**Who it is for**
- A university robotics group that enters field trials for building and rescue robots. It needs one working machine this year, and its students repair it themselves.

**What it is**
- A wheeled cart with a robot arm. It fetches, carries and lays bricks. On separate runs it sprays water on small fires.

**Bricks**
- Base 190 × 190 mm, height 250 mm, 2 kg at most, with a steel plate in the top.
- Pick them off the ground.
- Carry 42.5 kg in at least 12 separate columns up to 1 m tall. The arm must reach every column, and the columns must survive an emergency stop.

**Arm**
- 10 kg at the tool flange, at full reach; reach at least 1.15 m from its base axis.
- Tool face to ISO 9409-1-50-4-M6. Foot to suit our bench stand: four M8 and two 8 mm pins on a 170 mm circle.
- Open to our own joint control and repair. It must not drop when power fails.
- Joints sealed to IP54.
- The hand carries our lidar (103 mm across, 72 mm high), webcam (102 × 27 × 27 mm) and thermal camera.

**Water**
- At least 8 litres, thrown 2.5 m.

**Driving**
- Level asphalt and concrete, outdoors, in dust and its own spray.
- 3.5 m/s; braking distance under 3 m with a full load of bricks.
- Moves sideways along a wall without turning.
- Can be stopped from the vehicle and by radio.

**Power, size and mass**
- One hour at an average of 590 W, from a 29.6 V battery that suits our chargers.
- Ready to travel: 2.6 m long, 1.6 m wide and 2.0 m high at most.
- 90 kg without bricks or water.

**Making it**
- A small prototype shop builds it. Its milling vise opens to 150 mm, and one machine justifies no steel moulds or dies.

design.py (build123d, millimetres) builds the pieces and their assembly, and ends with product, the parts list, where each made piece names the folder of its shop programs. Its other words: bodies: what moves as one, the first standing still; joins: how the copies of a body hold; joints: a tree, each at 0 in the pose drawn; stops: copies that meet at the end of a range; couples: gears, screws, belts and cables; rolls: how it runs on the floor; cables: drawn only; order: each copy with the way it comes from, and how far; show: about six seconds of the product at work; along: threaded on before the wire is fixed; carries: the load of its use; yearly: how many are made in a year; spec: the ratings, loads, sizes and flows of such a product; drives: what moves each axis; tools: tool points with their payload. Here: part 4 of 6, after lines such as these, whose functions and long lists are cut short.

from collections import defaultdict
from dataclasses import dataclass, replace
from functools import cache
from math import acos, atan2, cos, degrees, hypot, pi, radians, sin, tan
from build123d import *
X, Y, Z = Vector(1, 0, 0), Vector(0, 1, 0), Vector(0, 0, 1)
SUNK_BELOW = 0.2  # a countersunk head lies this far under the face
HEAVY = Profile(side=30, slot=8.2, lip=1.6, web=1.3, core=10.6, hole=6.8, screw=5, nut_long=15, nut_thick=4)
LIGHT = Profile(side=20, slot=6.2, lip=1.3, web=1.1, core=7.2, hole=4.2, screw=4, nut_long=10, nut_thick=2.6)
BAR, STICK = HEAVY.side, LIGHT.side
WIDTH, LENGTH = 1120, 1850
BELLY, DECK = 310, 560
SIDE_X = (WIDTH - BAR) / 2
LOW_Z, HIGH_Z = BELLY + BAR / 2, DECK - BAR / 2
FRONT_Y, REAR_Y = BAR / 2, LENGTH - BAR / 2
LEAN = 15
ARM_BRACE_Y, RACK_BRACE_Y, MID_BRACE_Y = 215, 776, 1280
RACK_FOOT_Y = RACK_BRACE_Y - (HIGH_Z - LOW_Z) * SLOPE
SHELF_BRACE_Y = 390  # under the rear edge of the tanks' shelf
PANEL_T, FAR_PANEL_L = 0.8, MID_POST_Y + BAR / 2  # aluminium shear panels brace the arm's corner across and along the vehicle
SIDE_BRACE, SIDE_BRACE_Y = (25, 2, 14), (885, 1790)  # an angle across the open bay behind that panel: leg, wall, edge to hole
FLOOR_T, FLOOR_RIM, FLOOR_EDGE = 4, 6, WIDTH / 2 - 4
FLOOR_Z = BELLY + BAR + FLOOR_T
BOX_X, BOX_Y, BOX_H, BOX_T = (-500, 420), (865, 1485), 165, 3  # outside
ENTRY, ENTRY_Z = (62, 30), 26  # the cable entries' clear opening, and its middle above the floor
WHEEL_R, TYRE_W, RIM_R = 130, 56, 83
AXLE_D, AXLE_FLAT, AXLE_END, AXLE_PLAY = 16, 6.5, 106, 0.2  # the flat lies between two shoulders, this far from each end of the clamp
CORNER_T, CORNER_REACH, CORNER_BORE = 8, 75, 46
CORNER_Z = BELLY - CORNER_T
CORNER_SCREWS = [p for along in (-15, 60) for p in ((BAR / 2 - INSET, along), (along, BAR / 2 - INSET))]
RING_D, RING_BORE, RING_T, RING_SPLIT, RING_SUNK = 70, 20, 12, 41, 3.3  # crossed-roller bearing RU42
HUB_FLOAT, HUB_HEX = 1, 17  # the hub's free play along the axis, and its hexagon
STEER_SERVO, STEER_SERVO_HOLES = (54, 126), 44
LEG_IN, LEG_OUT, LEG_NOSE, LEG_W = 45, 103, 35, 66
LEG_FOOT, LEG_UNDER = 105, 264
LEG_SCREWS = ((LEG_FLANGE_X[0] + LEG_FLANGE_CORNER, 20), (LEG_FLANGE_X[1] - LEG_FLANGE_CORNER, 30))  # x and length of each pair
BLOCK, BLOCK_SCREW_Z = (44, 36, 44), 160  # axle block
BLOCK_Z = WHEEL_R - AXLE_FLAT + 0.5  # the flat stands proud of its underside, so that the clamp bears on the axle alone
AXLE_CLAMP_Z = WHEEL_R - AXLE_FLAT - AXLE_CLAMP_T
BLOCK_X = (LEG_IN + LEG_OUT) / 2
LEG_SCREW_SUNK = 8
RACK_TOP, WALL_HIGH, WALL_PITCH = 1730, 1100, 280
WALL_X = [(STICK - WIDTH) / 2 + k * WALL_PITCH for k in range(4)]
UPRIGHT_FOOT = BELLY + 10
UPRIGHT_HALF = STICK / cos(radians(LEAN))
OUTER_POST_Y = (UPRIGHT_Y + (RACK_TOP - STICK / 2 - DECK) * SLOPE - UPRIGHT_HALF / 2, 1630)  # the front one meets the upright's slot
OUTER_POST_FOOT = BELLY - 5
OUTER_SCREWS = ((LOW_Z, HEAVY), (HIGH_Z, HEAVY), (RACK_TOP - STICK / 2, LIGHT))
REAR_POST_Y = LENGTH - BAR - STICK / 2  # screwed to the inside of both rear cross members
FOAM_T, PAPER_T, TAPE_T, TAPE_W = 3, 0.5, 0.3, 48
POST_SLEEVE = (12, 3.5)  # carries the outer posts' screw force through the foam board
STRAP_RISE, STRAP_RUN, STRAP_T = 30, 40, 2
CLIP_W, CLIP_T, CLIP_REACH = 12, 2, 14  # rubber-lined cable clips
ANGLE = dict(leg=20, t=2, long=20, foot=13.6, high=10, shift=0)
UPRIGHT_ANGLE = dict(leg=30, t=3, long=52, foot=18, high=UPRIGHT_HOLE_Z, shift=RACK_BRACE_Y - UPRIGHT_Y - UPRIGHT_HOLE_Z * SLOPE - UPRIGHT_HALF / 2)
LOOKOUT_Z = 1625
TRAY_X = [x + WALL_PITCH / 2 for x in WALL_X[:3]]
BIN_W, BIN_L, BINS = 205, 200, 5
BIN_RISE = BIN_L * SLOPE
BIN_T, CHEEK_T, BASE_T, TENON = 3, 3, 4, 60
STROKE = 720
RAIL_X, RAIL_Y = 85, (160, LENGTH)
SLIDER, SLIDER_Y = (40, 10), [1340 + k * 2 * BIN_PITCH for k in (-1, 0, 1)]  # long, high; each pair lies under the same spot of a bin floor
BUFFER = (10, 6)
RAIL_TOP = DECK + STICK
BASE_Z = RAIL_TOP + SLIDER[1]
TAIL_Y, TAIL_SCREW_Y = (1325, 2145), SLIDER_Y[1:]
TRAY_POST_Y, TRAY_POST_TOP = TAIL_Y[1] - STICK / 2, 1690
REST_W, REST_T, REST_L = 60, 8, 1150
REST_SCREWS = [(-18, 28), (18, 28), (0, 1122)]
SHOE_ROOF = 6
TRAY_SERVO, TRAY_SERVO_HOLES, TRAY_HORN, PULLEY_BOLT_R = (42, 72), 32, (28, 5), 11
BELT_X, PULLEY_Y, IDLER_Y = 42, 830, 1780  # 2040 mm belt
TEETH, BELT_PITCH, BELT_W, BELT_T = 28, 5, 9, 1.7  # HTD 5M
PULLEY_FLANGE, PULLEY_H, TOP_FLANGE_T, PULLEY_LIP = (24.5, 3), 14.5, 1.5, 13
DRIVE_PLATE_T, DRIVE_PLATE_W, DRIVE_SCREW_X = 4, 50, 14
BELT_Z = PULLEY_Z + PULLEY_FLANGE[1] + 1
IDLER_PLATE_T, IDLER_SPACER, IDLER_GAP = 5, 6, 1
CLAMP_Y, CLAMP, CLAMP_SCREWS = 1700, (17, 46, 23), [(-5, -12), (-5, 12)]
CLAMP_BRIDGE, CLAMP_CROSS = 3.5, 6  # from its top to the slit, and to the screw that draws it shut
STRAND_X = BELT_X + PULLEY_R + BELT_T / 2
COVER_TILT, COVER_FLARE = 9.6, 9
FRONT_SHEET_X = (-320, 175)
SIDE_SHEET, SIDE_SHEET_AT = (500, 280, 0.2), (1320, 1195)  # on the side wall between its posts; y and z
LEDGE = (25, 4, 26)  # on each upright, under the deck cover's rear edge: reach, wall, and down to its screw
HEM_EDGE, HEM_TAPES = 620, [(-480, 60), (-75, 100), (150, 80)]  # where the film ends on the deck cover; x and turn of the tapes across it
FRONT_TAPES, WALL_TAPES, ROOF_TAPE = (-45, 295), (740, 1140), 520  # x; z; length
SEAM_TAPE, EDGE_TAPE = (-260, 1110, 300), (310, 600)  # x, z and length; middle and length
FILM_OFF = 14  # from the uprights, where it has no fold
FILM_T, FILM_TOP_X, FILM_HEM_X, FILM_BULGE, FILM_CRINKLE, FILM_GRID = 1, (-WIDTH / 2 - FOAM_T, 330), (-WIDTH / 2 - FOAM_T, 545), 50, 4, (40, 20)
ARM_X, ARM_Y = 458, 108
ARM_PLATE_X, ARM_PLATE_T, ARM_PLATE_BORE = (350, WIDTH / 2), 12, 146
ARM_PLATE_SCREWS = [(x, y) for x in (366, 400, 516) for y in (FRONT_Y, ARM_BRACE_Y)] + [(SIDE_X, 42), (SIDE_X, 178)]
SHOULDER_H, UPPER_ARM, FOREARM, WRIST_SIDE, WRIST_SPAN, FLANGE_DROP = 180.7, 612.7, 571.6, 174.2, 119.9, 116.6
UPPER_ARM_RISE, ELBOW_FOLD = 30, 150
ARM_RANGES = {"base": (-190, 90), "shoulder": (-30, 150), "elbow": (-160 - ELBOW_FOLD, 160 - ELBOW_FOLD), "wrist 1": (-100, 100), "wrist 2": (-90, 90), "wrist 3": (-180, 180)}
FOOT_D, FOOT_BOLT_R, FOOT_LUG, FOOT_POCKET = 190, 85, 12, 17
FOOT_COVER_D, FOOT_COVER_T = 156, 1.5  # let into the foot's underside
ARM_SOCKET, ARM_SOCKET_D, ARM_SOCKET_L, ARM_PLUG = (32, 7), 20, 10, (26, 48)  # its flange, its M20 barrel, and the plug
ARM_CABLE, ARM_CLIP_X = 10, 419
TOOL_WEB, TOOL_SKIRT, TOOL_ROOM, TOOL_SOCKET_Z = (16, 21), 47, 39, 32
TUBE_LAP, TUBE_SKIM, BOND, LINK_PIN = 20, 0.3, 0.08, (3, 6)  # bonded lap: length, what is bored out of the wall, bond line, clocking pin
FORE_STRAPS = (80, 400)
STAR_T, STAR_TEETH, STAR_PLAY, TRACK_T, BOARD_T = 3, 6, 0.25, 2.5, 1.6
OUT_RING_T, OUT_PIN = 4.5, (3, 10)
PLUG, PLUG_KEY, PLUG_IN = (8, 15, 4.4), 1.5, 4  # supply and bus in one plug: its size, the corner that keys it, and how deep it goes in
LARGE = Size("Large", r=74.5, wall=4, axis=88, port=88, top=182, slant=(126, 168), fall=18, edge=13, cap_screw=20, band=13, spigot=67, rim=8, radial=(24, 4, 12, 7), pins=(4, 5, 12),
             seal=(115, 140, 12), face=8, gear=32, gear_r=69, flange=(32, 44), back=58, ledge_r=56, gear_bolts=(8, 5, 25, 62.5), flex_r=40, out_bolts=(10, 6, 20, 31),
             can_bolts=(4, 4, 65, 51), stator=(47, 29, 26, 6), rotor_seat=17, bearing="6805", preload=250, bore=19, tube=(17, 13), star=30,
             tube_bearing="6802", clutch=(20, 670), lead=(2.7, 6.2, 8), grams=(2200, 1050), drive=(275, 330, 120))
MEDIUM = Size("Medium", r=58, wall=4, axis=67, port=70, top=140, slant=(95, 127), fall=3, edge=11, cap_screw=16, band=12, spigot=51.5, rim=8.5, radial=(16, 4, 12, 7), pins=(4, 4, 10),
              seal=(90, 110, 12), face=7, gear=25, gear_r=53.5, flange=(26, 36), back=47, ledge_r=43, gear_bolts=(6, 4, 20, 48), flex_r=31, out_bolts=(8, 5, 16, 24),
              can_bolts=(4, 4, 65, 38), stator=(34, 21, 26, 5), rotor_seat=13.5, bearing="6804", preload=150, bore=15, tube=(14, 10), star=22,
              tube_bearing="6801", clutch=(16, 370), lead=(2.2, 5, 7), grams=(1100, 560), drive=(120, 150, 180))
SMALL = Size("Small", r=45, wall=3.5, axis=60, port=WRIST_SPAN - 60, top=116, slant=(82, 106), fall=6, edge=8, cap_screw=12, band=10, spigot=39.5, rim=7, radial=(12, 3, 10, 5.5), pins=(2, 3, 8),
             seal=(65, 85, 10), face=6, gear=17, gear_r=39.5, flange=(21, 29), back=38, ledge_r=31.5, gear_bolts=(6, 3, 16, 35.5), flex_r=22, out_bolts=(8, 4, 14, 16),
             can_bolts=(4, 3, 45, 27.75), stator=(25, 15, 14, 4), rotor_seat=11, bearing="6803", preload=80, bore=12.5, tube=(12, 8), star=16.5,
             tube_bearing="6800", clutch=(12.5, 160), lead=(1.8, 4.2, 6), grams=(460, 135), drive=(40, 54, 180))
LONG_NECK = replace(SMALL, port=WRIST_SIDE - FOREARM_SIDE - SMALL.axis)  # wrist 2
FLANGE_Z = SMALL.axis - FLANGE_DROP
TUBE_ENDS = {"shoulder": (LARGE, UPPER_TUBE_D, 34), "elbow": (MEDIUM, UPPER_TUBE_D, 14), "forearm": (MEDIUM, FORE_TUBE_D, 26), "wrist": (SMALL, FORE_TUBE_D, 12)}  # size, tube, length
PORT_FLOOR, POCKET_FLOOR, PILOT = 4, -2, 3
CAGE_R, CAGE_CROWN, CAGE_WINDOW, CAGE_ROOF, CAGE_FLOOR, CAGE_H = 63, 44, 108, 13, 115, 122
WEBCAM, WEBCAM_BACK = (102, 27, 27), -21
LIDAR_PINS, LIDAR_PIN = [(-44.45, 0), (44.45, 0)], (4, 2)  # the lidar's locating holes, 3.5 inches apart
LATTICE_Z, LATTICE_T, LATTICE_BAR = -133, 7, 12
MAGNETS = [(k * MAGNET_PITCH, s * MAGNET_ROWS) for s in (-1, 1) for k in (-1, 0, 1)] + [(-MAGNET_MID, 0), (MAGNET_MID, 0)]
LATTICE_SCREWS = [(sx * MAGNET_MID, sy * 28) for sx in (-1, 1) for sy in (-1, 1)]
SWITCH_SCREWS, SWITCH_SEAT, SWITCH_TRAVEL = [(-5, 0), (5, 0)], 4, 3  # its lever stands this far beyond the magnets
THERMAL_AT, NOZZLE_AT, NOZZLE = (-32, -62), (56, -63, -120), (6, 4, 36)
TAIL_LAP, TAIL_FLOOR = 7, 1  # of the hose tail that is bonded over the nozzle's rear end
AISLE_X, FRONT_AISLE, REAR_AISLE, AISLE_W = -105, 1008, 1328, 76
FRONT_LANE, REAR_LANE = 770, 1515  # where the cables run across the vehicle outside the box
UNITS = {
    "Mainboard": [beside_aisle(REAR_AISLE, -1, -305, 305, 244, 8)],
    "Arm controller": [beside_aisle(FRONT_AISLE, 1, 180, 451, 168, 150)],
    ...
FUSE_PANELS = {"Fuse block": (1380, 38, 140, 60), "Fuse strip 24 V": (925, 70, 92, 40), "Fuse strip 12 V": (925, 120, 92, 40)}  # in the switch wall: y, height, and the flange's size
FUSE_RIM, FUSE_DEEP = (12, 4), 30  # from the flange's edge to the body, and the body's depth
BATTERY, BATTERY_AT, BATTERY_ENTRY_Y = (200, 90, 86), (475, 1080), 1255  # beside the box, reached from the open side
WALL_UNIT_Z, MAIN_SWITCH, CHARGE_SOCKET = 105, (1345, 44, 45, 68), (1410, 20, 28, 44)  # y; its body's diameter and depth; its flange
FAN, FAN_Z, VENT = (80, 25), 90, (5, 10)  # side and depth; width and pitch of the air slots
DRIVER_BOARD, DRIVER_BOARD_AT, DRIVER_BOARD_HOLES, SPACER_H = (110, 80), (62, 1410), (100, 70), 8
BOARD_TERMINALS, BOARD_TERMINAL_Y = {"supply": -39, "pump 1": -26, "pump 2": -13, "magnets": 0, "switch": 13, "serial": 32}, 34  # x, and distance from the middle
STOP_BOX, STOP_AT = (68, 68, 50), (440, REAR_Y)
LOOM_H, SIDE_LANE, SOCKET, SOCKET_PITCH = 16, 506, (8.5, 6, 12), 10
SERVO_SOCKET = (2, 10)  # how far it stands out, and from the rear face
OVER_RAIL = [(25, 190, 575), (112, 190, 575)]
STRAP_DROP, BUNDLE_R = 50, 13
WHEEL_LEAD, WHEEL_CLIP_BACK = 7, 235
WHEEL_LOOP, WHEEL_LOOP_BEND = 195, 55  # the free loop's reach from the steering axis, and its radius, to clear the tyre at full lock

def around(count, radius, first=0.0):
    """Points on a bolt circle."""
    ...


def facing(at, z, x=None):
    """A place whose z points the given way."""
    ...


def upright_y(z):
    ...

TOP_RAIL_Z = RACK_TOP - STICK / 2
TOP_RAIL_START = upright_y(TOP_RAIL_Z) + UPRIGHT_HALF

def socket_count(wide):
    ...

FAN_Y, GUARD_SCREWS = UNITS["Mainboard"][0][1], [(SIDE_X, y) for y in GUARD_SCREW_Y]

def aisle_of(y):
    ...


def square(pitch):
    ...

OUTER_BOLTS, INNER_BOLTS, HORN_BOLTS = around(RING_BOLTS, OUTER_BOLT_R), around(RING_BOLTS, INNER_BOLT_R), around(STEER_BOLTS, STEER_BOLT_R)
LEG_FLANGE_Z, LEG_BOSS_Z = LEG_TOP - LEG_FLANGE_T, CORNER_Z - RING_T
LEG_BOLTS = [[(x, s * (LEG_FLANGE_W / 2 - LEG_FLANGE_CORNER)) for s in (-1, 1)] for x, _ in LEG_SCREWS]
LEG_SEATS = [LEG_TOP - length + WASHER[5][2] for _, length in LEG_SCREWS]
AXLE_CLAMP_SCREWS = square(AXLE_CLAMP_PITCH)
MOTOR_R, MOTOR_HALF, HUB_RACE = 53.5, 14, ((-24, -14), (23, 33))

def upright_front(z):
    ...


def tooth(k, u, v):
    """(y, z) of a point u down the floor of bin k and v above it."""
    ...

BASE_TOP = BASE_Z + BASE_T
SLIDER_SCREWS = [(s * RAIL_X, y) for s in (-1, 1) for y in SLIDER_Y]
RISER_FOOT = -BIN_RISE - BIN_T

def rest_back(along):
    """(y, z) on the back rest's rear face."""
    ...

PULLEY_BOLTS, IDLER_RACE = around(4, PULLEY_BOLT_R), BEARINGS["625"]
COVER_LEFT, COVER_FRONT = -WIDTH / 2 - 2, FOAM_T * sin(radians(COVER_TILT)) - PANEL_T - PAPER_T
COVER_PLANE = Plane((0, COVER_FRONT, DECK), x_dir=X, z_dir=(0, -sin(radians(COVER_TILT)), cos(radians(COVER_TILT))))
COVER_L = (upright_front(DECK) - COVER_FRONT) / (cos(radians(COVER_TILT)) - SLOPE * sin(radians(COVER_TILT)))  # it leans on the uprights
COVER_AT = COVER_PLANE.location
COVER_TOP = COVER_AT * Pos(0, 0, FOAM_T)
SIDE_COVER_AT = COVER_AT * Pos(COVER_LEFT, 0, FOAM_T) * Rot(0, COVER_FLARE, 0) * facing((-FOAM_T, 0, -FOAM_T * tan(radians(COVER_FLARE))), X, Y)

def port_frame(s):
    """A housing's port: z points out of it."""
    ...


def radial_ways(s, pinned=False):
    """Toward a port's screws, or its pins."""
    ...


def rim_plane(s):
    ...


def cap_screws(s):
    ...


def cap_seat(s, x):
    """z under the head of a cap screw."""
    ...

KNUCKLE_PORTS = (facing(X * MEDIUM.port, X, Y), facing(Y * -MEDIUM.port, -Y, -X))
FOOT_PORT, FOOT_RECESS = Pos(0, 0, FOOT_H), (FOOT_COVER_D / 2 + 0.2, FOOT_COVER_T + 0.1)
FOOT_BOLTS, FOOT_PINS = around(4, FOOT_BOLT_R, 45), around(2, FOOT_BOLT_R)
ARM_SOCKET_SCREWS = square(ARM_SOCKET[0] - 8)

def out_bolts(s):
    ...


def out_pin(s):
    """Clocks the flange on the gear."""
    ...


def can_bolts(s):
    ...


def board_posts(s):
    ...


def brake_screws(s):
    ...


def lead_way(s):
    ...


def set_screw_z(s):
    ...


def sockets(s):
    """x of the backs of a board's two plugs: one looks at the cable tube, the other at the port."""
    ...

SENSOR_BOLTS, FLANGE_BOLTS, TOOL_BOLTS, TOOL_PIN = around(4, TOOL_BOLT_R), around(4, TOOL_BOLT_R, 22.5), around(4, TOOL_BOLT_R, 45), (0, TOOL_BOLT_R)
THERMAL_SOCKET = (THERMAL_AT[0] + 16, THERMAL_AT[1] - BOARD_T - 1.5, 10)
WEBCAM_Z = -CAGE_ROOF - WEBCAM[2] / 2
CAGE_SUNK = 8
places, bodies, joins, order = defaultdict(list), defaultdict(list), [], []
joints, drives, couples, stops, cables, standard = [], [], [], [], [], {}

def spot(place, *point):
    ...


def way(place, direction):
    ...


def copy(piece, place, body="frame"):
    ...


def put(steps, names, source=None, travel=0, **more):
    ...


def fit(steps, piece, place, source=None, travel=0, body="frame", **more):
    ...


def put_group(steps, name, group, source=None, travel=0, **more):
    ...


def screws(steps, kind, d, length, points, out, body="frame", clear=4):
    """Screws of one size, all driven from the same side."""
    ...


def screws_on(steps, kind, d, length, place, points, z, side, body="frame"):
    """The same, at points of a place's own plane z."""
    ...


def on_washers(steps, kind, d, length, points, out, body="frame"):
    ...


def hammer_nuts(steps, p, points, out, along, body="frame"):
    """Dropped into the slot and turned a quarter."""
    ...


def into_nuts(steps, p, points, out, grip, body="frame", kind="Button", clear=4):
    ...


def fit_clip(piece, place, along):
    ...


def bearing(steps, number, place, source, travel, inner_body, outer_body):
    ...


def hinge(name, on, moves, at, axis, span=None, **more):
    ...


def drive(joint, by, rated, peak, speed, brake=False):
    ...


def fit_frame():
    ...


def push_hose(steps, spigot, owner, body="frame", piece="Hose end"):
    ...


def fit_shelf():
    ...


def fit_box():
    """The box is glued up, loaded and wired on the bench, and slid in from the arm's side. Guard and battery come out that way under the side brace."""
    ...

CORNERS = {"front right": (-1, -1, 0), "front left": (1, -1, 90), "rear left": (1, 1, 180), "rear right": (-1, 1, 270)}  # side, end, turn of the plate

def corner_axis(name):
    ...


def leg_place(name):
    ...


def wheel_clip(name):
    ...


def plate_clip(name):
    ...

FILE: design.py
def fit_corner(name):
    group, leg, wheel = [], name + " leg", name + " wheel"
    fixed, turning = corner_axis(name) * Rot(0, 0, CORNERS[name][2]), leg_place(name)
    hub, inward = turning * facing((0, 0, WHEEL_R), X, -Z), way(turning, X)
    fit(group, "Corner plate", fixed * Pos(0, 0, CORNER_Z))
    put(group, servo := [copy("Steering servo", fixed * Pos(0, 0, BELLY)), copy("Steering horn", turning * Pos(0, 0, BELLY), leg)], Z, 20)
    screws_on(group, "Countersunk", 4, 16, fixed, square(STEER_SERVO_HOLES), CORNER_Z, -1)
    fit(group, "Steering hub", turning * Pos(0, 0, CORNER_Z), -Z, 20, leg)
    screws_on(group, "Countersunk", 4, 12, turning, HORN_BOLTS, CORNER_Z + HUB_FLOAT, -1, leg)
    ring = Pos(0, 0, CORNER_Z - RING_T)
    put(group, [copy("Steering bearing outer", fixed * ring), copy("Steering bearing inner", turning * ring, leg)], -Z, 30)
    screws_on(group, "Cap", 3, 16, fixed * ring, OUTER_BOLTS, RING_SUNK, -1)
    fit(group, "Leg flange", turning, -Z, 20, leg)
    screws_on(group, "Countersunk", 3, 16, turning, INNER_BOLTS, LEG_FLANGE_Z, -1, leg)
    fit(group, "Leg", turning, -Z, 20, leg)
    for bolts, seat, (_, length) in zip(LEG_BOLTS, LEG_SEATS, LEG_SCREWS):
        on_washers(group, "Cap", 5, length, [spot(turning, x, y, seat) for x, y in bolts], -Z, leg)
    fit(group, "Axle block", turning * Pos(BLOCK_X, 0, BLOCK_Z), -Z, BLOCK_Z + BLOCK[2] - LEG_FOOT + 5, leg)
    for s in (-1, 1):
        on_washers(group, "Cap", 6, 20, [spot(turning, BLOCK_X, s * (LEG_W / 2 - LEG_SCREW_SUNK), BLOCK_SCREW_Z)], way(turning, Y * s), leg)
    motor = [copy("Hub stator", hub, leg), *[copy(piece, hub, wheel) for piece in ("Hub shell", "Hub magnets", "Hub cover", "Tyre")]]
    put(group, motor + [copy("Hub bearing", hub * Pos(0, 0, z), wheel) for z, _ in HUB_RACE], -inward, AXLE_END + 50)
    fit(group, "Axle clamp", clamp := turning * Pos(BLOCK_X, 0, AXLE_CLAMP_Z), -Z, 25, leg)
    screws_on(group, "Cap", 5, 20, clamp, AXLE_CLAMP_SCREWS, 0, -1, leg)
    fit(group, "Lead clip", plate_clip(name), Z, 10)
    screws_on(group, "Button", 5, 10, plate_clip(name), [(0, 0)], CLIP_T, 1)
    seats = [spot(fixed, x, y, BELLY) for x, y in CORNER_SCREWS]
    hammer_nuts(order, HEAVY, seats[::2], -Z, way(fixed, Y))
    hammer_nuts(order, HEAVY, seats[1::2], -Z, way(fixed, X))
    put_group(order, name + " corner", group, -Z, STEER_SERVO[1] + 10)
    into_nuts(order, HEAVY, seats, -Z, CORNER_T)
    fit_clip("Lead clip", wheel_clip(name), Y)
    hinge(name + " steering", "frame", leg, spot(turning, 0, 0, CORNER_Z), Z, [-135, 135])
    hinge(wheel, leg, wheel, hub.position, X)
    drive(name + " steering", servo, 44, 44, 174)
    drive(wheel, [motor[0], motor[2]], 6, 15, 1760)  # such motors have no holding brake; the stop circuit brakes them electrically


# ---------------------------------------------------------------- rack

UP_LEAN, BACK_LEAN = Vector(0, sin(radians(LEAN)), cos(radians(LEAN))), Vector(0, cos(radians(LEAN)), -sin(radians(LEAN)))


def fit_bracket(piece, size, x, y, z, along):
    """An angle on the +x face of a light profile that stands on a cross member."""
    foot, back = [(x + size["foot"], y, z)], [(x, y - size["shift"], z + size["high"])]
    hammer_nuts(order, HEAVY, foot, Z, X)
    hammer_nuts(order, LIGHT, back, X, along)
    fit(order, piece, Pos(x, y, z), path=[Z * (FLOOR_T + 2), Y * -size["long"]])
    into_nuts(order, LIGHT, back, X, size["t"])
    into_nuts(order, HEAVY, foot, Z, size["t"])


def fit_drive_plate(piece, place, cross_y, thick):
    seats = [(place.position.X + s * DRIVE_SCREW_X, cross_y, DECK) for s in (-1, 1)]
    hammer_nuts(order, HEAVY, seats, Z, X)
    put_group(order, *piece, Z, TRAY_SERVO[1] + 10)
    into_nuts(order, HEAVY, seats, Z, thick)


def fit_top_flange(steps, place, length, body):
    fit(steps, "Top flange", place, Z, 10, body)
    screws_on(steps, "Cap", 3, length, place, PULLEY_BOLTS, TOP_FLANGE_T, 1, body)


def fit_tray(number, x):
    tray, pulley, idler = f"tray {number}", f"pulley {number}", f"idler {number}"
    for s in (-1, 1):
        fit(order, "Slide rail", facing((x + s * RAIL_X, RAIL_Y[0], DECK + STICK / 2), Y, X), Z, 30)
        for y in (ARM_BRACE_Y, REAR_Y):
            fit_bracket("Bracket", ANGLE, x + s * RAIL_X + STICK / 2, y, DECK, Y)
    sliders = []
    for y in SLIDER_Y:
        sliders += [copy("Slider", Pos(x + s * RAIL_X, y, RAIL_TOP), tray) for s in (-1, 1)]
        put(order, sliders[-2:], Y, LENGTH - y + SLIDER[0])
    reach = (SLIDER[0] + BUFFER[0]) / 2
    for at, y, slider in ((STROKE, SLIDER_Y[0] - STROKE - reach, sliders[0]), (0, SLIDER_Y[-1] + reach, sliders[-2])):
        hammer_nuts(order, LIGHT, [(x - RAIL_X, y, RAIL_TOP)], Z, Y)
        stops.append({"joint": tray, "at": at, "between": [slider, fit(order, "Buffer", Pos(x - RAIL_X, y, RAIL_TOP), Z, 10)]})

    group, front = [], Pos(x + BELT_X, PULLEY_Y, DECK)
    fit(group, "Servo plate", front)
    put(group, servo := [copy("Tray servo", front * Rot(180, 0, 0)), copy("Tray horn", front * Rot(180, 0, 0), pulley)], -Z, 20)
    screws_on(group, "Countersunk", 3, 10, front, square(TRAY_SERVO_HOLES), DRIVE_PLATE_T, 1)
    driver = fit(group, "Pulley", front * Pos(0, 0, TRAY_HORN[1]), Z, 10, pulley)
    fit_top_flange(group, front * Pos(0, 0, TRAY_HORN[1] + PULLEY_H), 25, pulley)
    fit_drive_plate((tray + " drive", group), front, RACK_BRACE_Y, DRIVE_PLATE_T)

    group, wheel, rear = [], [], Pos(x + BELT_X, IDLER_Y, DECK)
    race = rear * Pos(0, 0, IDLER_PLATE_T + IDLER_SPACER)
    fit(group, "Idler plate", rear)
    fit(group, "Idler spacer", rear * Pos(0, 0, IDLER_PLATE_T), Z, 10)
    follower = fit(wheel, "Idler", at := rear * Pos(0, 0, IDLER_PLATE_T + IDLER_GAP), body=idler)
    fit_top_flange(wheel, at * Pos(0, 0, PULLEY_H), 8, idler)
    joins.append([bearing(wheel, "625", race, -Z, 15, "frame", idler)[1], follower, "press"])
    put_group(group, idler, wheel, Z, 10)
    screws_on(group, "Cap", 5, 16, race, [(0, 0)], IDLER_RACE[2], 1)
    fit_drive_plate((tray + " return", group), rear, REAR_Y, IDLER_PLATE_T)
    belt = fit(order, "Belt", Pos(x + BELT_X, (PULLEY_Y + IDLER_Y) / 2, BELT_Z), in_place="wound")  # endless: laid over both wheels, and tensioned by the plates' slots
    clamp = fit(order, "Belt clamp", Pos(x + STRAND_X, CLAMP_Y, BASE_Z), Z, 30, tray)
    screws(order, "Tapping", 2.9, 16, [(x + STRAND_X + CLAMP[0] / 2, CLAMP_Y, BASE_Z - CLAMP_CROSS)], X, tray)

    group, post, bins = [], [], []
    fit(group, "Tray tail", facing((x, TAIL_Y[0], BASE_Z - STICK / 2), Y, Z), body=tray)
    fit(post, "Tray post", Pos(x, TRAY_POST_Y, BASE_Z), body=tray)
    screws(post, "Button", 5, 12, [(x, TRAY_POST_Y, BASE_Z - LIGHT.lip)], -Z, tray)
    put_group(group, tray + " post", post, Y, STICK + 5)
    seats = [(x, y, BASE_Z) for y in TAIL_SCREW_Y]
    hammer_nuts(group, LIGHT, seats, Z, Y, tray)
    base = fit(bins, "Tray base", Pos(x, 0, BASE_Z), body=tray)
    put(bins, cheeks := [copy("Cheek", facing((x + left, 0, 0), X, Y), tray) for left in (-BIN_W / 2, BIN_W / 2 - CHEEK_T)], Z, 20)
    risers = [copy("Riser" if k < BINS else "Last riser", facing((x, *tooth(k, BIN_T, RISER_FOOT)), -BACK_LEAN, X), tray) for k in range(BINS + 1)]
    put(bins, risers, UP_LEAN, 70)
    put(bins, floors := [copy("Bin floor", facing((x, *tooth(k, BIN_L / 2, -BIN_T)), UP_LEAN, X), tray) for k in range(BINS)], UP_LEAN, 70)
    joins.extend([cheek, other, "glue"] for cheek in cheeks for other in (base, *risers, *floors))
    put_group(group, tray + " bins", bins, Z, 10)  # glued up on the bench; its screws then go in through the bin floors
    into_nuts(group, LIGHT, seats, Z, BASE_T, tray, clear=BIN_RISE)
    put_group(order, tray, group, Z, 40)
    screws(order, "Button", 4, 12, [(x + u, y, BASE_TOP) for u, y in SLIDER_SCREWS], Z, tray, clear=BIN_RISE)
    screws(order, "Tapping", 2.9, 13, [(x + STRAND_X + u, CLAMP_Y + v, BASE_TOP) for u, v in CLAMP_SCREWS], Z, tray, clear=BIN_RISE)
    fit(order, "Rest shoe", Pos(x, TRAY_POST_Y, TRAY_POST_TOP), Z, 40, tray)
    screws(order, "Button", 5, 16, [(x, TRAY_POST_Y, TRAY_POST_TOP + SHOE_ROOF)], Z, tray)
    rest = facing((x, *rest_back(0)), -BACK_LEAN, X)
    fit(order, "Back rest", rest, UP_LEAN, 70, tray)
    screws_on(order, "Tapping", 2.9, 9.5, rest, REST_SCREWS[:2], REST_T + BIN_T, 1, tray)
    screws_on(order, "Tapping", 2.9, 16, rest, REST_SCREWS[2:], REST_T, 1, tray)

    joints.append({"name": tray, "type": "slide", "on": "frame", "moves": tray, "at": (x, SLIDER_Y[0], RAIL_TOP), "axis": -Y, "range": [0, STROKE]})
    hinge(pulley, "frame", pulley, front.position, -Z)
    hinge(idler, "frame", idler, rear.position, -Z)
    couples.append({"follows": pulley, "drive": tray, "ratio": 360 / (TEETH * BELT_PITCH), "between": [driver, clamp], "belt": belt})
    couples.append({"follows": idler, "drive": pulley, "between": [follower, driver], "belt": belt})
    drive(tray, servo, 65, 100, 60)


def fit_strap(x, lower, along, sign):
    """Ties an upright or post to the top rail, across their corner."""
    seats = [(x, lower, TOP_RAIL_Z - STRAP_RISE), (x, lower + sign * STRAP_RUN, TOP_RAIL_Z)]
    hammer_nuts(order, LIGHT, seats[:1], X, along)
    hammer_nuts(order, LIGHT, seats[1:], X, Y)
    fit(order, "Corner strap", facing(seats[0], X, Vector(seats[1]) - Vector(seats[0])), X, 10)
    into_nuts(order, LIGHT, seats, X, STRAP_T)


def fit_wall(x):
    """The wall at the frame's side stands on the upper rail and has two posts outside; the others reach down to the lower frame."""
    outer, right, left = x == WALL_X[0], x + STICK / 2, x - STICK / 2 - FOAM_T
    foot = DECK if outer else UPRIGHT_FOOT
    members = [fit(order, "Side upright" if outer else "Upright", facing((x, upright_y(foot), foot), UP_LEAN, BACK_LEAN), UP_LEAN, 400)]
    fit_bracket("Upright bracket", UPRIGHT_ANGLE, right, RACK_BRACE_Y, DECK, UP_LEAN)
    if not outer:
        fit_bracket("Upright bracket", UPRIGHT_ANGLE, right, RACK_FOOT_Y, BELLY + BAR, UP_LEAN)
        seats = [(x, LENGTH - BAR, z) for z in (LOW_Z, HIGH_Z)]
        hammer_nuts(order, HEAVY, seats, -Y, X)
        into_nuts(order, HEAVY, seats, -Y, LIGHT.lip)
        members.append(fit(order, "Rear post", Pos(x, REAR_POST_Y, BELLY), Z, DECK - BELLY + 10))  # its slot slides over both heads; a key reaches them through it
    members.append(fit(order, "Side top rail" if outer else "Top rail", facing((x, TOP_RAIL_START, TOP_RAIL_Z), Y, Z), Y, 30))
    fit_strap(right, upright_y(TOP_RAIL_Z - STRAP_RISE) + UPRIGHT_HALF / 2, UP_LEAN, 1)
    if outer:
        for y in OUTER_POST_Y:
            for z, p in OUTER_SCREWS:
                hammer_nuts(order, p, [(-WIDTH / 2, y, z)], -X, UP_LEAN if p is LIGHT and y == OUTER_POST_Y[0] else Y)
    else:
        fit_strap(right, REAR_POST_Y, Z, -1)
    sheet = fit(order, "Side wall" if outer else "Wall sheet", facing((left, 0, 0), X, Y), -X, 10)
    joins.extend([sheet, member, "glue"] for member in members)  # double-sided tape
    if outer:
        outside = -WIDTH / 2 - POST_SLEEVE[1] - STICK
        joins.append([fit(order, "Side sheet", facing((left, *SIDE_SHEET_AT), -X, Y), -X, 10), sheet, "glue"])
        put(order, [copy("Post sleeve", facing((-WIDTH / 2, y, z), -X)) for y in OUTER_POST_Y for z, _ in OUTER_SCREWS], -X, 10)
        put(order, [copy("Outer post", facing((outside + STICK / 2, y, OUTER_POST_FOOT), Z, Y)) for y in OUTER_POST_Y], -X, 10)
        for z, p in OUTER_SCREWS:
            on_washers(order, "Button", p.screw, 30, [(outside, y, z) for y in OUTER_POST_Y], -X)
    ledge = facing(COVER_PLANE.from_local_coords((x, COVER_L, 0)), UP_LEAN, X)
    seat = [spot(ledge, 0, 0, -LEDGE[2])]
    hammer_nuts(order, LIGHT, seat, -BACK_LEAN, UP_LEAN)
    fit(order, "Cover ledge", ledge, -BACK_LEAN, 10)
    into_nuts(order, LIGHT, seat, -BACK_LEAN, LEDGE[1])


LOOKOUT = facing((WALL_X[3] + STICK / 2, upright_y(LOOKOUT_Z) + UPRIGHT_HALF / 2, LOOKOUT_Z), BACK_LEAN, X) * Pos(0, 0, -ANGLE["high"])
LOOKOUT_CAMERA = LOOKOUT * facing((ANGLE["foot"], 0, 0), X, Y)


def fit_lookout():
    """The operator's camera, upright on the outside of the last wall."""
    seat = [spot(LOOKOUT, 0, 0, ANGLE["high"])]
    hammer_nuts(order, LIGHT, seat, X, UP_LEAN)
    fit(order, "Bracket", LOOKOUT, X, 10)
    into_nuts(order, LIGHT, seat, X, ANGLE["t"])
    fit(order, "Operator camera", LOOKOUT_CAMERA, X, 40)
    screws_on(order, "Button", 5, 8, LOOKOUT, [(ANGLE["foot"], 0)], ANGLE["t"], 1)


# ---------------------------------------------------------------- arm

FOOT_PLACE, ARM_CLIP = Pos(ARM_X, ARM_Y, DECK + ARM_PLATE_T), Pos(ARM_CLIP_X, SHELF_BRACE_Y, BELLY + BAR)
UPPER_WAY = Vector(0, cos(radians(UPPER_ARM_RISE)), sin(radians(UPPER_ARM_RISE)))
FORE_WAY = UPPER_WAY.rotate(Axis.X, ELBOW_FOLD)


def housing_at(port, s, toward):
    """A joint whose own port meets the given place, with its barrel toward the given side."""
    out = way(port, Z)
    return facing(port.position + out * s.port - toward * s.axis, toward, -out)


def reversed_port(place):
    """The same face, seen from the other side."""
    return place * Rot(180, 0, 0)


BASE_AT = FOOT_PLACE * FOOT_PORT
SHOULDER_AT = facing((BASE_AT * port_frame(LARGE)).position, X, UPPER_WAY)
UPPER_START = SHOULDER_AT * port_frame(LARGE)
ELBOW_AT = housing_at(UPPER_START * Pos(0, 0, UPPER_ARM - LARGE.port - MEDIUM.port), MEDIUM, X)
KNUCKLE_AT = facing(ELBOW_AT.position - X * MEDIUM.port, FORE_WAY.cross(X), X)
FORE_START = KNUCKLE_AT * KNUCKLE_PORTS[1]
WRIST_1_AT = housing_at(FORE_START * Pos(0, 0, FOREARM - MEDIUM.port - SMALL.port), SMALL, -X)
WRIST_2_AT = housing_at(reversed_port(WRIST_1_AT), LONG_NECK, Y)
WRIST_3_AT = housing_at(reversed_port(WRIST_2_AT), SMALL, Z)
TOOL_AT = facing(WRIST_3_AT.position, Z, X)
HEAD_AT = TOOL_AT * Pos(0, 0, FLANGE_Z)
NOZZLE_PLACE = HEAD_AT * facing(NOZZLE_AT, -Y)
TAIL_SPIGOT = NOZZLE_PLACE * facing(Z * -TAIL_FLOOR, -Z)
ARM_JOINTS = {  # size, housing piece, its place and link, the port that its output sits in, and that port's link
    "base": (LARGE, "Large housing", BASE_AT, "shoulder", BASE_AT, "frame"),
    "shoulder": (LARGE, "Large housing", SHOULDER_AT, "upper arm", BASE_AT * port_frame(LARGE), "shoulder"),
    "elbow": (MEDIUM, "Medium housing", ELBOW_AT, "upper arm", KNUCKLE_AT * KNUCKLE_PORTS[0], "forearm"),
    "wrist 1": (SMALL, "Small housing", WRIST_1_AT, "forearm", WRIST_2_AT * port_frame(LONG_NECK), "wrist 1"),
    "wrist 2": (SMALL, "Long-neck housing", WRIST_2_AT, "wrist 1", WRIST_3_AT * port_frame(SMALL), "wrist 2"),
    "wrist 3": (SMALL, "Small housing", WRIST_3_AT, "wrist 2", TOOL_AT, "tool"),
}
shells, flanges, boards = {}, {}, {}


def close_port(steps, s, port, link, owner, spigot):
    """The spigot goes in with sealant; pins clock it and radial screws hold it; the band is stretched over their heads."""
    _, thread, length, depth = s.radial
    for u in radial_ways(s, True):
        pin = fit(steps, f"{s.name} port pin", port * facing(u * (s.neck - SUNK_BELOW) - Z * depth, -u, Z), way(port, u), s.pins[2] + 4, link)
        joins.extend([pin, other, "press"] for other in (owner, spigot))
    for u in radial_ways(s):
        screws(steps, "Countersunk", thread, length, [spot(port, *(u * s.neck - Z * depth))], way(port, u), link, clear=2 * length)
    joins.append([fit(steps, f"{s.name} band", port, body=link, in_place="opened"), owner, "press"])


def build_joint(name):
    """Gear, motor and brake go into the housing as one cartridge; the board follows from the cap's side. Returns the steps and the housing."""
    s, housing, at, link, out, other = ARM_JOINTS[name]
    size, rotor, up = s.name + " ", name + " rotor", way(at, Z)
    cartridge, spindle, end, brake, output, joint = [], [], [], [], [], []

    can = fit(cartridge, size + "motor can", at, body=link)
    front = bearing(cartridge, s.bearing, at * Pos(0, 0, s.front_race), up, 60, rotor, link)
    stator = fit(cartridge, size + "stator", at, up, 60, link)
    shaft = fit(spindle, size + "rotor shaft", at, body=rotor)
    magnets = fit(spindle, size + "rotor", at, up, 60, rotor)
    rear = bearing(spindle, s.bearing, at * Pos(0, 0, s.rear_race), up, 30, rotor, link)
    put_group(cartridge, rotor, spindle, up, 90)
    lid = fit(end, size + "bearing plate", at, body=link)
    fit(end, size + "preload washer", at * Pos(0, 0, s.rear_race + s.race), -up, 15, link)
    bush = fit(end, size + "lead bush", at * Pos(*lead_way(s)), up, 15, link)
    put_group(cartridge, name + " plate", end, up, 25)
    wave = fit(cartridge, size + "wave generator", at, -up, 30, rotor)  # pressed on by its bare hub while the shaft's far end stands on the anvil
    ring = fit(cartridge, size + "friction ring", at * Pos(0, 0, s.friction_z), up, 15, rotor)
    hub = fit(brake, size + "brake hub", at, body=rotor)
    fit(brake, size + "wave spring", at * Pos(0, 0, s.spring_z), -up, 15, rotor)
    washer = fit(brake, size + "friction washer", at * Pos(0, 0, s.washer_z), -up, 15, rotor)
    star = fit(brake, size + "star wheel", at * Pos(0, 0, s.star_z), -up, 15, name + " star")
    put_group(cartridge, name + " clutch", brake, up, 15)
    track = fit(cartridge, size + "rotor encoder ring", at, up, 10, rotor)
    put(cartridge, gear := [copy(size + "gear case", at, link), copy(size + "flexspline", out, other)], -up, 40)
    screws_on(cartridge, "Cap", *s.can_bolts[1:3], at, can_bolts(s), s.plate_top, 1, link)
    fit(cartridge, "Brake solenoid", at * Pos(-s.star, 0, s.plate_top), up, 15, link)
    screws_on(cartridge, "Cap", 2.5, 8, at, brake_screws(s), s.plate_top + 2.5, 1, link)

    shell = fit(joint, housing, at, body=link)
    put_group(joint, name + " cartridge", cartridge, -up, s.top)
    count, thread, length, radius = s.gear_bolts
    screws_on(joint, "Cap", thread, length, at, around(count, radius, 180 / count), s.flange[0], -1, link)
    seal = fit(joint, size + "seal", at, -up, 15, link)
    flange = fit(output, size + "output flange", out, body=other)
    tube = fit(output, size + "cable tube", out, up, 20, other)
    liner = fit(output, size + "cable liner", out, up, s.top, other)
    pin = fit(output, "Dowel 3x10", out * Pos(*out_pin(s), s.face - OUT_PIN[1] / 2), up, 10, other)
    put_group(joint, name + " output", output, -up, s.top)
    screws_on(joint, "Cap", *s.out_bolts[1:3], out, out_bolts(s), POCKET_FLOOR, -1, other)
    bearing(joint, s.tube_bearing, at * Pos(0, 0, s.steady_z), up, 60, other, rotor)
    fit(joint, size + "output encoder ring", at, up, 60, other)
    screws(joint, "Set", 2.5, 4, [spot(at, -s.steady[0] / 2 - 4, 0, set_screw_z(s))], way(at, -X), other, clear=1)
    boards[name] = fit(joint, size + "joint board", at, up, 70, link)
    screws_on(joint, "Cap", 3, 30, at, board_posts(s), s.board_z + BOARD_T, 1, link)

    pressed = ((front[1], can), (front[0], shaft), (rear[0], shaft), (wave, shaft), (ring, shaft), (hub, shaft), (seal, shell), (bush, lid), (pin, flange))
    joins.extend([a, b, "press"] for a, b in pressed)
    joins.extend([a, b, "glue"] for a, b in ((stator, can), (magnets, shaft), (track, hub), (tube, flange), (liner, tube)))
    shells[name], flanges[name] = shell, flange
    parent, child = (other, link) if name in ("base", "shoulder") else (link, other)
    hinge(name, parent, child, at.position, up, list(ARM_RANGES[name]))
    hinge(rotor, link, rotor, spot(at, 0, 0, s.back), up)
    hinge(name + " star", rotor, name + " star", spot(at, 0, 0, s.star_z), up, holds_by=[washer, star])
    couples.append({"follows": rotor, "drive": name, "ratio": 100 if child == link else -100, "between": [wave, gear[1]], "unit": True})
    drive(name, [stator, magnets], *s.drive, brake=True)
    return joint, shell


def close_joint(name):
    """The cap goes on when the wires have been threaded and plugged in."""
    s, _, at, link, *_ = ARM_JOINTS[name]
    up = way(at, Z)
    for x in sockets(s):
        joins.append([fit(order, "Joint plug", at * Pos(x, 0, s.plug_z), body=link, path=[way(at, X) * (PLUG_IN + 0.5), up * 60]), boards[name], "press"])
    joins.append([fit(order, s.name + " cap gasket", at * rim_plane(s).location, up, 60, link), shells[name], "glue"])
    fit(order, s.name + " cap", at, up, 60, link)
    for x, y in cap_screws(s):
        screws(order, "Cap", 3, s.cap_screw, [spot(at, x, y, cap_seat(s, x))], up, link, clear=s.top - cap_seat(s, x))


def add_joint(steps, name, s, port, source, link, owner=None, spigot=None):
    """Its output goes into the owner's port, or its own port over the spigot."""
    joint, shell = build_joint(name)
    put_group(steps, name + " joint", joint, source, 20)
    close_port(steps, s, port, link, owner or shell, spigot or flanges[name])
    return shell


def fit_link(steps, title, ends, start, finish, link):
    """A tube with a turned end bonded and pinned into each side; it goes into the port at start. Returns the tube and both ends."""
    group, out, (_, d, long) = [], way(start, Z), TUBE_ENDS[ends[0]]
    first = fit(group, f"{ends[0].capitalize()} tube end", start, body=link)
    tube = fit(group, title, start * Pos(0, 0, long), out, TUBE_LAP + 5, link)
    last = fit(group, f"{ends[1].capitalize()} tube end", finish, out, TUBE_LAP + 5, link)
    for end, place, name in ((first, start, ends[0]), (last, finish, ends[1])):
        pin = fit(group, "Dowel 3x6", place * facing((d / 2, 0, TUBE_ENDS[name][2] + TUBE_LAP / 2), -X), way(place, X), 10, link)
        joins.extend([[end, tube, "glue"], [pin, end, "press"]])  # structural epoxy, cured cold, so that nothing warps
    put_group(steps, title.lower(), group, out, 20)
    return tube, first, last


def build_gripper():
    steps, at = [], HEAD_AT * Pos(0, 0, LATTICE_Z)
    lattice = fit(steps, "Magnet plate", at, body="tool")
    put(steps, [copy("Magnet", at * Pos(x, y), "tool") for x, y in MAGNETS], -Z, 10)
    screws_on(steps, "Button", 4, 14, at, MAGNETS, LATTICE_T, 1, "tool")
    fit(steps, "Contact switch", at, -Z, 10, "tool")
    screws_on(steps, "Cap", 2.5, 10, at, SWITCH_SCREWS, SWITCH_SEAT, 1, "tool")
    camera = fit(steps, "Thermal camera", at * Pos(*THERMAL_AT), -Y, 10, "tool")
    joins.append([fit(steps, "USB plug", at * Pos(*THERMAL_SOCKET), X, 6, "tool"), camera, "press"])
    tail = fit(steps, "Hose tail", NOZZLE_PLACE, Z, 10, "tool")
    nozzle = fit(steps, "Nozzle", NOZZLE_PLACE, -Y, 30, "tool")
    joins.extend([a, b, "glue"] for a, b in ((camera, lattice), (nozzle, lattice), (tail, nozzle)))
    push_hose(steps, TAIL_SPIGOT, tail, "tool")
    return steps


def build_head():
    """The arm's tool end, with the sensor cage and the gripper on its flange. Returns the steps and the housing."""
    steps, group = [], []
    housing = fit(steps, "Tool housing", TOOL_AT, body="tool")
    fit(steps, "Force sensor", TOOL_AT, -Z, 35, "tool")
    screws_on(steps, "Cap", 4, 12, TOOL_AT, SENSOR_BOLTS, -TOOL_WEB[0], 1, "tool")
    flange = fit(steps, "Tool flange", TOOL_AT, -Z, 15, "tool")
    screws_on(steps, "Countersunk", 4, 20, TOOL_AT, FLANGE_BOLTS, FLANGE_Z, -1, "tool")
    fit(steps, "Tool socket", TOOL_AT * facing((SMALL.r, 0, -TOOL_SOCKET_Z), X), X, 10, "tool")
    joins.append([fit(steps, "Dowel 6x12", HEAD_AT * Pos(*TOOL_PIN, -6), -Z, 10, "tool"), flange, "press"])
    cage = fit(group, "Sensor cage", HEAD_AT, body="tool")
    put(group, inserts := [copy("Insert M4", HEAD_AT * facing((x, y, -CAGE_H), -Z), "tool") for x, y in LATTICE_SCREWS], -Z, 10)
    joins.extend([insert, cage, "press"] for insert in inserts)  # knurled and set with heat
    put_group(steps, "cage", group, -Z, 15)
    on_washers(steps, "Cap", 6, 16, [spot(HEAD_AT, x, y, CAGE_SUNK - CAGE_ROOF) for x, y in TOOL_BOLTS], -Z, "tool")
    fit(steps, "Webcam", HEAD_AT * Pos(0, WEBCAM_BACK, WEBCAM_Z), -Y, 60, "tool")
    screws(steps, "Button", 4, 12, [spot(HEAD_AT, 0, WEBCAM_BACK + 6, WEBCAM_Z)], Y, "tool")
    put(steps, [copy(piece, HEAD_AT * Pos(0, 0, -CAGE_FLOOR), "tool") for piece in ("Lidar", "Lidar window")], path=[Z * (LIDAR_PIN[1] + 0.3), Y * -120])
    fit(steps, "Tripod screw", HEAD_AT * facing((0, 0, -CAGE_H), -Z), -Z, 15, "tool")
    put_group(steps, "gripper", build_gripper(), -Z, 25)
    screws_on(steps, "Cap", 4, 16, HEAD_AT, LATTICE_SCREWS, LATTICE_Z, -1, "tool")
    return steps, housing


def build_forearm():
    """Knuckle, tube, wrist and head are joined on the bench. Returns the steps and the knuckle."""
    steps, port = [], WRIST_1_AT * port_frame(SMALL)
    knuckle = fit(steps, "Elbow knuckle", KNUCKLE_AT, body="forearm")
    tube, first, last = fit_link(steps, "Forearm tube", ("forearm", "wrist"), FORE_START, port, "forearm")
    close_port(steps, MEDIUM, FORE_START, "forearm", knuckle, first)
    for along in FORE_STRAPS:
        joins.append([fit(steps, "Cable strap", facing(spot(FORE_START, 0, 0, along), FORE_WAY, -Z), body="forearm", in_place="tied"), tube, "tie"])
    add_joint(steps, "wrist 1", SMALL, port, FORE_WAY, "forearm", spigot=last)
    add_joint(steps, "wrist 2", SMALL, WRIST_2_AT * port_frame(LONG_NECK), X, "wrist 1", spigot=flanges["wrist 1"])
    add_joint(steps, "wrist 3", SMALL, WRIST_3_AT * port_frame(SMALL), -Y, "wrist 2", spigot=flanges["wrist 2"])
    head, housing = build_head()
    put_group(steps, "head", head, -Z, 20)
    close_port(steps, SMALL, TOOL_AT, "tool", housing, flanges["wrist 3"])
    return steps, knuckle

def fit_arm():
    seats = [(x, y, DECK) for x, y in ARM_PLATE_SCREWS]
    hammer_nuts(order, HEAVY, seats[:-2], Z, X)
    hammer_nuts(order, HEAVY, seats[-2:], Z, Y)
    fit_clip("Bundle clip", facing((SIDE_X, ARM_Y + OVER_RAIL[0][1] + BUNDLE_R + CLIP_REACH, DECK), Z, -Y), Y)
    fit_clip("Arm cable clip", ARM_CLIP, X)
    base = fit(order, "Arm plate", Pos(ARM_X, ARM_Y, DECK), Z, 20)
    into_nuts(order, HEAVY, seats, Z, ARM_PLATE_T, kind="Cap")
    put(order, pins := [copy("Dowel 8x16", FOOT_PLACE * Pos(x, y, -8)) for x, y in FOOT_PINS], Z, 20)
    joins.extend([pin, base, "press"] for pin in pins)
    group, cover = [], []
    foot, lid = fit(group, "Foot", FOOT_PLACE), fit(cover, "Foot cover", FOOT_PLACE)
    fit(cover, "Arm socket", FOOT_PLACE, -Z, 15)
    screws_on(cover, "Cap", 3, 8, FOOT_PLACE, ARM_SOCKET_SCREWS, FOOT_COVER_T, 1)
    put_group(group, "foot cover", cover, -Z, 15)
    joins.append([lid, foot, "glue"])
    put_group(order, "foot", group, Z, 25)
    fit(order, "Arm plug", FOOT_PLACE * Pos(0, 0, -ARM_SOCKET[1]), path=[Z * -70, X * 150])
    on_washers(order, "Cap", 8, 25, [spot(FOOT_PLACE, x, y, FOOT_LUG) for x, y in FOOT_BOLTS], Z)
    shoulder = add_joint(order, "base", LARGE, BASE_AT, Z, "frame", foot)
    upper = add_joint(order, "shoulder", LARGE, BASE_AT * port_frame(LARGE), X, "shoulder", shoulder)
    port = ELBOW_AT * port_frame(MEDIUM)
    _, first, last = fit_link(order, "Upper arm tube", ("shoulder", "elbow"), UPPER_START, port, "upper arm")
    close_port(order, LARGE, UPPER_START, "upper arm", upper, first)
    add_joint(order, "elbow", MEDIUM, port, UPPER_WAY, "upper arm", spigot=last)
    forearm, knuckle = build_forearm()
    put_group(order, "forearm with wrist", forearm, -X, 20)
    close_port(order, MEDIUM, KNUCKLE_AT * KNUCKLE_PORTS[0], "forearm", knuckle, flanges["elbow"])
    for name in ARM_JOINTS:
        close_joint(name)


# ---------------------------------------------------------------- covers

COVER_AWAY, COVER_LIFT = Vector(-0.25, -0.12, 1).normalized(), 1250


def copies_at(pieces, test):
    return [f"{piece}-{k}" for piece in pieces for k, place in enumerate(places[piece], 1) if test(place.position)]


def fit_panels():
    """Both shear panels are bonded with structural epoxy to every member that they cover."""
    front = fit(order, "Front panel", facing((-WIDTH / 2, 0, BELLY), -Y, X), -Y, 10)
    far = fit(order, "Far panel", facing((WIDTH / 2, 0, BELLY), X, Y), X, 10)
    joins.extend([front, member, "glue"] for member in copies_at(("Front member", "Frame post"), lambda p: p.Y < BAR))
    joins.extend([far, member, "glue"] for member in copies_at(("Lower rail", "Upper rail", "Frame post"), lambda p: p.X > WIDTH / 2 - BAR and p.Y < FAR_PANEL_L))
    seats = [Vector(WIDTH / 2, y, z) for y, z in zip(SIDE_BRACE_Y, (HIGH_Z, LOW_Z))]
    hammer_nuts(order, HEAVY, seats, X, Y)
    fit(order, "Side brace", facing(seats[0], X, (seats[1] - seats[0]).cross(X)) * Pos(-SIDE_BRACE[2], 0), X, 10)
    into_nuts(order, HEAVY, seats, X, SIDE_BRACE[1])
    joins.append([fit(order, "Front sheet", facing((FRONT_SHEET_X[0], -PANEL_T, BELLY), -Y, X), -Y, 10), front, "glue"])
    middle, edge = (FRONT_SHEET_X[1] + WIDTH / 2 - TAPE_W) / 2, (WIDTH - TAPE_W) / 2
    for piece, x, z, along in (("Long tape", middle, DECK - TAPE_W / 2, X), ("Long tape", middle, BELLY + TAPE_W / 2, X), ("Tape", FRONT_SHEET_X[0] - 100, BELLY + TAPE_W / 2, X),
                               *[("Corner tape", s * edge, (BELLY + DECK) / 2, Z) for s in (1, -1)]):
        joins.append([fit(order, piece, facing((x, -PANEL_T, z), -Y, along), -Y, 10), front, "glue"])


def fit_covers():
    """Boards and film are taped into one hood. It lies on the front member, the four ledges and the top rails, and is taped to front panel, lower rail and side wall."""
    group, hood = [], "hood"

    def stick(steps, piece, place, source, *onto):
        name = fit(steps, piece, place, source.normalized(), 10, hood)
        joins.extend([name, other, "glue"] for other in onto)

    deck = fit(group, "Deck cover", COVER_AT, body=hood)
    side = fit(group, "Side cover", SIDE_COVER_AT, -X, 10, hood)
    stick(group, "Edge tape", COVER_TOP * Pos(COVER_LEFT - FOAM_T / cos(radians(COVER_FLARE)), EDGE_TAPE[0], 0) * Rot(0, 0, -90), Z - X, deck, side)
    put_group(order, "deck cover", group, COVER_AWAY, COVER_LIFT)
    film = fit(order, "Film", Pos(), COVER_AWAY, COVER_LIFT, hood)
    stick(order, "Seam tape", Pos(), -Y, film)
    stick(order, "Side tape", Pos(), -X, side)
    for x in FRONT_TAPES:
        stick(order, "Front tape", COVER_TOP * Pos(x, 0, 0), Z - Y, deck)
    for x, turned_by in HEM_TAPES:
        stick(order, "Hem tape", COVER_TOP * Pos(x, HEM_EDGE) * Rot(0, 0, turned_by), Z, deck, film)
    for z in WALL_TAPES:
        stick(order, "Wall tape", facing((FILM_TOP_X[0], upright_front(z) - FILM_OFF - FILM_T, z), -BACK_LEAN, -UP_LEAN), -X - Y, film)
    stick(order, "Roof tape", facing((FILM_TOP_X[0], sum(OUTER_POST_Y) / 2, RACK_TOP + FILM_T), Z, -Y), Z - X, film)
    # The tapes' free ends stick to the vehicle, and are peeled off when the hood is taken away for bricklaying.
    joints.append({"name": hood, "type": "slide", "on": "frame", "moves": hood, "at": (0, 0, DECK), "axis": COVER_AWAY, "range": [0, COVER_LIFT], "loose": True})


fit_frame()
fit_shelf()
fit_box()
for corner in CORNERS:
    fit_corner(corner)
for number, x in enumerate(TRAY_X, 1):
    fit_tray(number, x)
for x in reversed(WALL_X):
    fit_wall(x)
fit_lookout()
fit_arm()
fit_panels()
fit_covers()


# ================================================================ cables and hoses
# Most plugs, and the ties that hold the runs to floor, frame, uprights and sensor cage, are left out

BLACK, RED, GREY, WHITE = "black rubber", "#b02018 plastic", "#8d9094 plastic", "white plastic"
TIGHT, HANGING = 3.3, 98  # radius of a bend: in diameters, and in millimetres where a cable hangs free
taken = defaultdict(int)


def cable(d, finish, *runs):
    """Each run is a body, a bend radius and points; the cable goes straight between them and round their corners."""
    points = [(body, bend * d, Vector(p)) for body, bend, run in runs for p in run]
    spans = [b[2] - a[2] for a, b in zip(points, points[1:])]
    wanted = [0, *[min(p[1] * tan(radians(u.get_angle(v)) / 2), u.length, v.length) for p, u, v in zip(points[1:], spans, spans[1:])], 0]
    room = [min(1, span.length / max(a + b, 1)) for span, a, b in zip(spans, wanted, wanted[1:])]
    through = [[points[0][0], points[0][2], spans[0].normalized()]]
    for k, (body, _, corner) in enumerate(points[1:], 1):
        reach = wanted[k] * min(room[k - 1:k + 1])
        for span, side in zip(spans[k - 1:k + 1], (-1, 1)):
            point = corner + span.normalized() * side * reach
            if (point - through[-1][1]).length > d / 4:
                through.append([body, point, span.normalized()])
    cables.append({"d": d, "finish": finish, "through": through})


def fixed(*points):
    return ("frame", TIGHT, points)


def next_place(what, pitch, count):
    """Offset of the next free terminal or lane; they fill from the middle outward."""
    k = taken[what] % count
    taken[what] += 1
    return pitch * ((k + 1) // 2) * (-1) ** k


def terminal(name, number=0):
    """The next free terminal of a unit, on its face toward the aisle; a fuse holder has two rows on its back."""
    if name in FUSE_PANELS:
        y, z, wide, high = FUSE_PANELS[name]
        row = (-1) ** (taken[name] // 9)
        return Vector(BOX_X[1] - FUSE_DEEP, y + next_place(name, (wide - 2 * FUSE_RIM[0]) / 10, 9), FLOOR_Z + z - row * high / 5)
    x, y, (wide, deep, _) = UNITS[name][number]
    return Vector(x + next_place((name, number), SOCKET_PITCH, socket_count(wide)), y + deep / 2 * (1 if aisle_of(y) > y else -1), FLOOR_Z + LOOM_H)


def board_terminal(name):
    return Vector(DRIVER_BOARD_AT[0] + BOARD_TERMINALS[name], DRIVER_BOARD_AT[1] - BOARD_TERMINAL_Y, FLOOR_Z + SPACER_H + BOARD_T + 3)


def to_aisle(start, lane):
    """From a terminal to a lane of its aisle."""
    y = aisle_of(start.Y) + lane
    if start.X < BOX_X[1] - FUSE_DEEP:
        return [start, Vector(start.X, y, start.Z)]
    return [start, start - X * 35, Vector(start.X - (35 if start.Y < FRONT_AISLE else 105), y, start.Z)]


def lay(d, finish, start, end):
    """Between two terminals in the box, along its aisles."""
    first, last = aisle_of(start.Y), aisle_of(end.Y)
    lane, z = next_place("lane", 7, 5), FLOOR_Z + LOOM_H + 6 + next_place("layer", 8, 3)
    out, back, corners = to_aisle(start, lane), to_aisle(end, lane)[::-1], []
    if first != last:
        corners = [(AISLE_X + lane, first + lane, z), (AISLE_X + lane, last + lane, z)]
    elif abs(start.X - end.X) < 10 * d:  # nearly face to face
        out[1], back[0] = ((p.X, (p.Y + first) / 2, p.Z) for p in (start, end))
    cable(d, finish, fixed(*out, *corners, *back))


def leave(start, lane, x=None, aside=None):
    """From a terminal out through the box's front or rear cable entry, and along the lane there to x."""
    across, z = AISLE_X + next_place(("entry", lane), 8, 7), FLOOR_Z + ENTRY_Z + next_place(("tier", lane), 8, 3)
    out = to_aisle(start, aside or next_place("lane", 7, 5))
    return [*out, (across, out[-1].Y, z), (across, lane, z), *([] if x is None else [(x, lane, z)])]


def wire_supply():
    z, behind = FLOOR_Z + LOOM_H + 4, BOX_X[1] - 80

    def to_wall_unit(finish, size, shift):
        start, end = terminal("Fuse block"), Vector(BOX_X[1] - size[2], size[0] + shift, FLOOR_Z + WALL_UNIT_Z)
        cable(7, finish, fixed(start, *[(behind, p.Y, p.Z) for p in (start, end)], end))

    for finish, s in ((RED, 1), (BLACK, -1)):
        x, y, end = BATTERY_AT[0] - 6 * s, BATTERY_ENTRY_Y - 8 * s, terminal("Fuse block")
        cable(7, finish, fixed((x, BATTERY_AT[1] + BATTERY[0] / 2 + 10, z), (x, y, z), (behind - 8 * s, y, z), (behind - 8 * s, end.Y, end.Z), end))
    for s in (1, -1):
        to_wall_unit(RED, MAIN_SWITCH, 8 * s)  # from the main fuse to the main switch, and back to the live branches
        lay(7, RED, terminal("Fuse block"), terminal("Contactor"))  # to the contactor, and back to the switched branches
    to_wall_unit(BLACK, CHARGE_SOCKET, 0)
    for finish, source, load in ((RED, "Converter 24 V", "Servo contactor"), (RED, "Servo contactor", "Fuse strip 24 V"), (BLACK, "Converter 24 V", "Fuse strip 24 V")):
        lay(5, finish, terminal(source), terminal(load))
    for finish, s in ((RED, 1), (BLACK, -1)):
        for d, load in ((5, ("Wheel driver", 0)), (5, ("Wheel driver", 1)), (6, ("Converter 48 V",)), (5, ("Converter 24 V",)), (4, ("Converter 12 V",))):
            lay(d, finish, terminal("Fuse block"), terminal(*load))
        for d, source, load in ((4.5, "Converter 48 V", "Arm controller"), (4.5, "Converter 12 V", "Fuse strip 12 V"), (4, "Fuse strip 12 V", "Mainboard")):
            lay(d, finish, terminal(source), terminal(load))
        lay(3.5, finish, terminal("Fuse strip 12 V"), board_terminal("supply") - X * 2.5 * s)
    for load in ("Router", "Lidar interface", "Safety relay"):
        lay(5, BLACK, terminal("Fuse strip 12 V"), terminal(load))
    for source, load in (("Router", ("Mainboard",)), ("Router", ("Arm controller",)), ("Mainboard", ("Lidar interface",)), ("Mainboard", ("Wheel driver", 0)),
                         ("Mainboard", ("Wheel driver", 1)), ("Mainboard", ("Fuse strip 24 V",))):
        lay(4, GREY, terminal(source), terminal(*load))
    lay(3, GREY, terminal("Mainboard"), board_terminal("serial"))
    start, x = terminal("Mainboard"), BOX_X[0] + BOX_T + FAN[1] / 2
    to_fan = [start, (start.X, REAR_AISLE - 20, start.Z), (x, REAR_AISLE - 20, start.Z), *[(x, FAN_Y + off, FLOOR_Z + FAN_Z) for off in (FAN[0], FAN[0] / 2)]]
    for finish, s in ((RED, 1), (BLACK, -1)):
        cable(1.6, finish, fixed(*[Vector(p) + (X + Z) * s for p in to_fan]))


def wire_stop():
    for load in (("Radio stop",), ("Contactor",), ("Servo contactor",), ("Mainboard",), ("Arm controller",), ("Wheel driver", 0), ("Wheel driver", 1), ("Brake relay", 0), ("Brake relay", 1)):
        lay(4, GREY, terminal("Safety relay"), terminal(*load))
    x, y = STOP_AT[0], STOP_AT[1] - STOP_BOX[1] / 2
    cable(5, GREY, fixed(*leave(terminal("Safety relay"), REAR_LANE, x - 60), (x - 60, y - 40, DECK - BAR), (x, y - 40, DECK + 20), (x, y, DECK + 20)))


def wire_corner(name):
    """The wheel's lead leaves the hollow axle and stands in a free loop beside the leg. It is clipped close to the steering axis, so that the loop swings over the tyre,
    and again on the lower rail. The servo is on the 24 V bus.
    """
    sx, sy, _ = CORNERS[name]
    axis, turning, z = corner_axis(name).position, leg_place(name), FLOOR_Z + LOOM_H
    end, lane = (1, REAR_LANE) if sy > 0 else (0, FRONT_LANE)

    def inward(u, v, w):
        return Vector(axis.X - sx * u, axis.Y - sy * v, w)

    clip, held = (spot(at, WHEEL_LEAD / 2 + CLIP_REACH, 0, WHEEL_LEAD / 2 + CLIP_T) for at in (wheel_clip(name), plate_clip(name)))
    beside = inward((STEER_SERVO[0] + WHEEL_LEAD + 1) / 2, CORNER_REACH, held.Z)
    lay(WHEEL_LEAD, BLACK, terminal("Wheel driver", end), terminal("Brake relay", end))
    cable(WHEEL_LEAD, BLACK, fixed(*leave(terminal("Brake relay", end), lane), (clip.X, lane, clip.Z), clip + Y * sy * 16, beside, (beside.X, held.Y, held.Z), held),
          (name + " leg", WHEEL_LOOP_BEND / WHEEL_LEAD, [spot(turning, x, 0, high) for x, high in ((WHEEL_LOOP, held.Z), (WHEEL_LOOP, WHEEL_R), (AXLE_END - 4, WHEEL_R), (12, WHEEL_R))]))
    socket = BELLY + STEER_SERVO[1] - SERVO_SOCKET[1]
    cable(6, BLACK, fixed(*leave(terminal("Fuse strip 24 V"), lane, sx * SIDE_LANE), (sx * SIDE_LANE, axis.Y - sy * 230, z + 10), inward(0, 110, socket),
                          inward(0, STEER_SERVO[0] / 2 + SERVO_SOCKET[0], socket)))
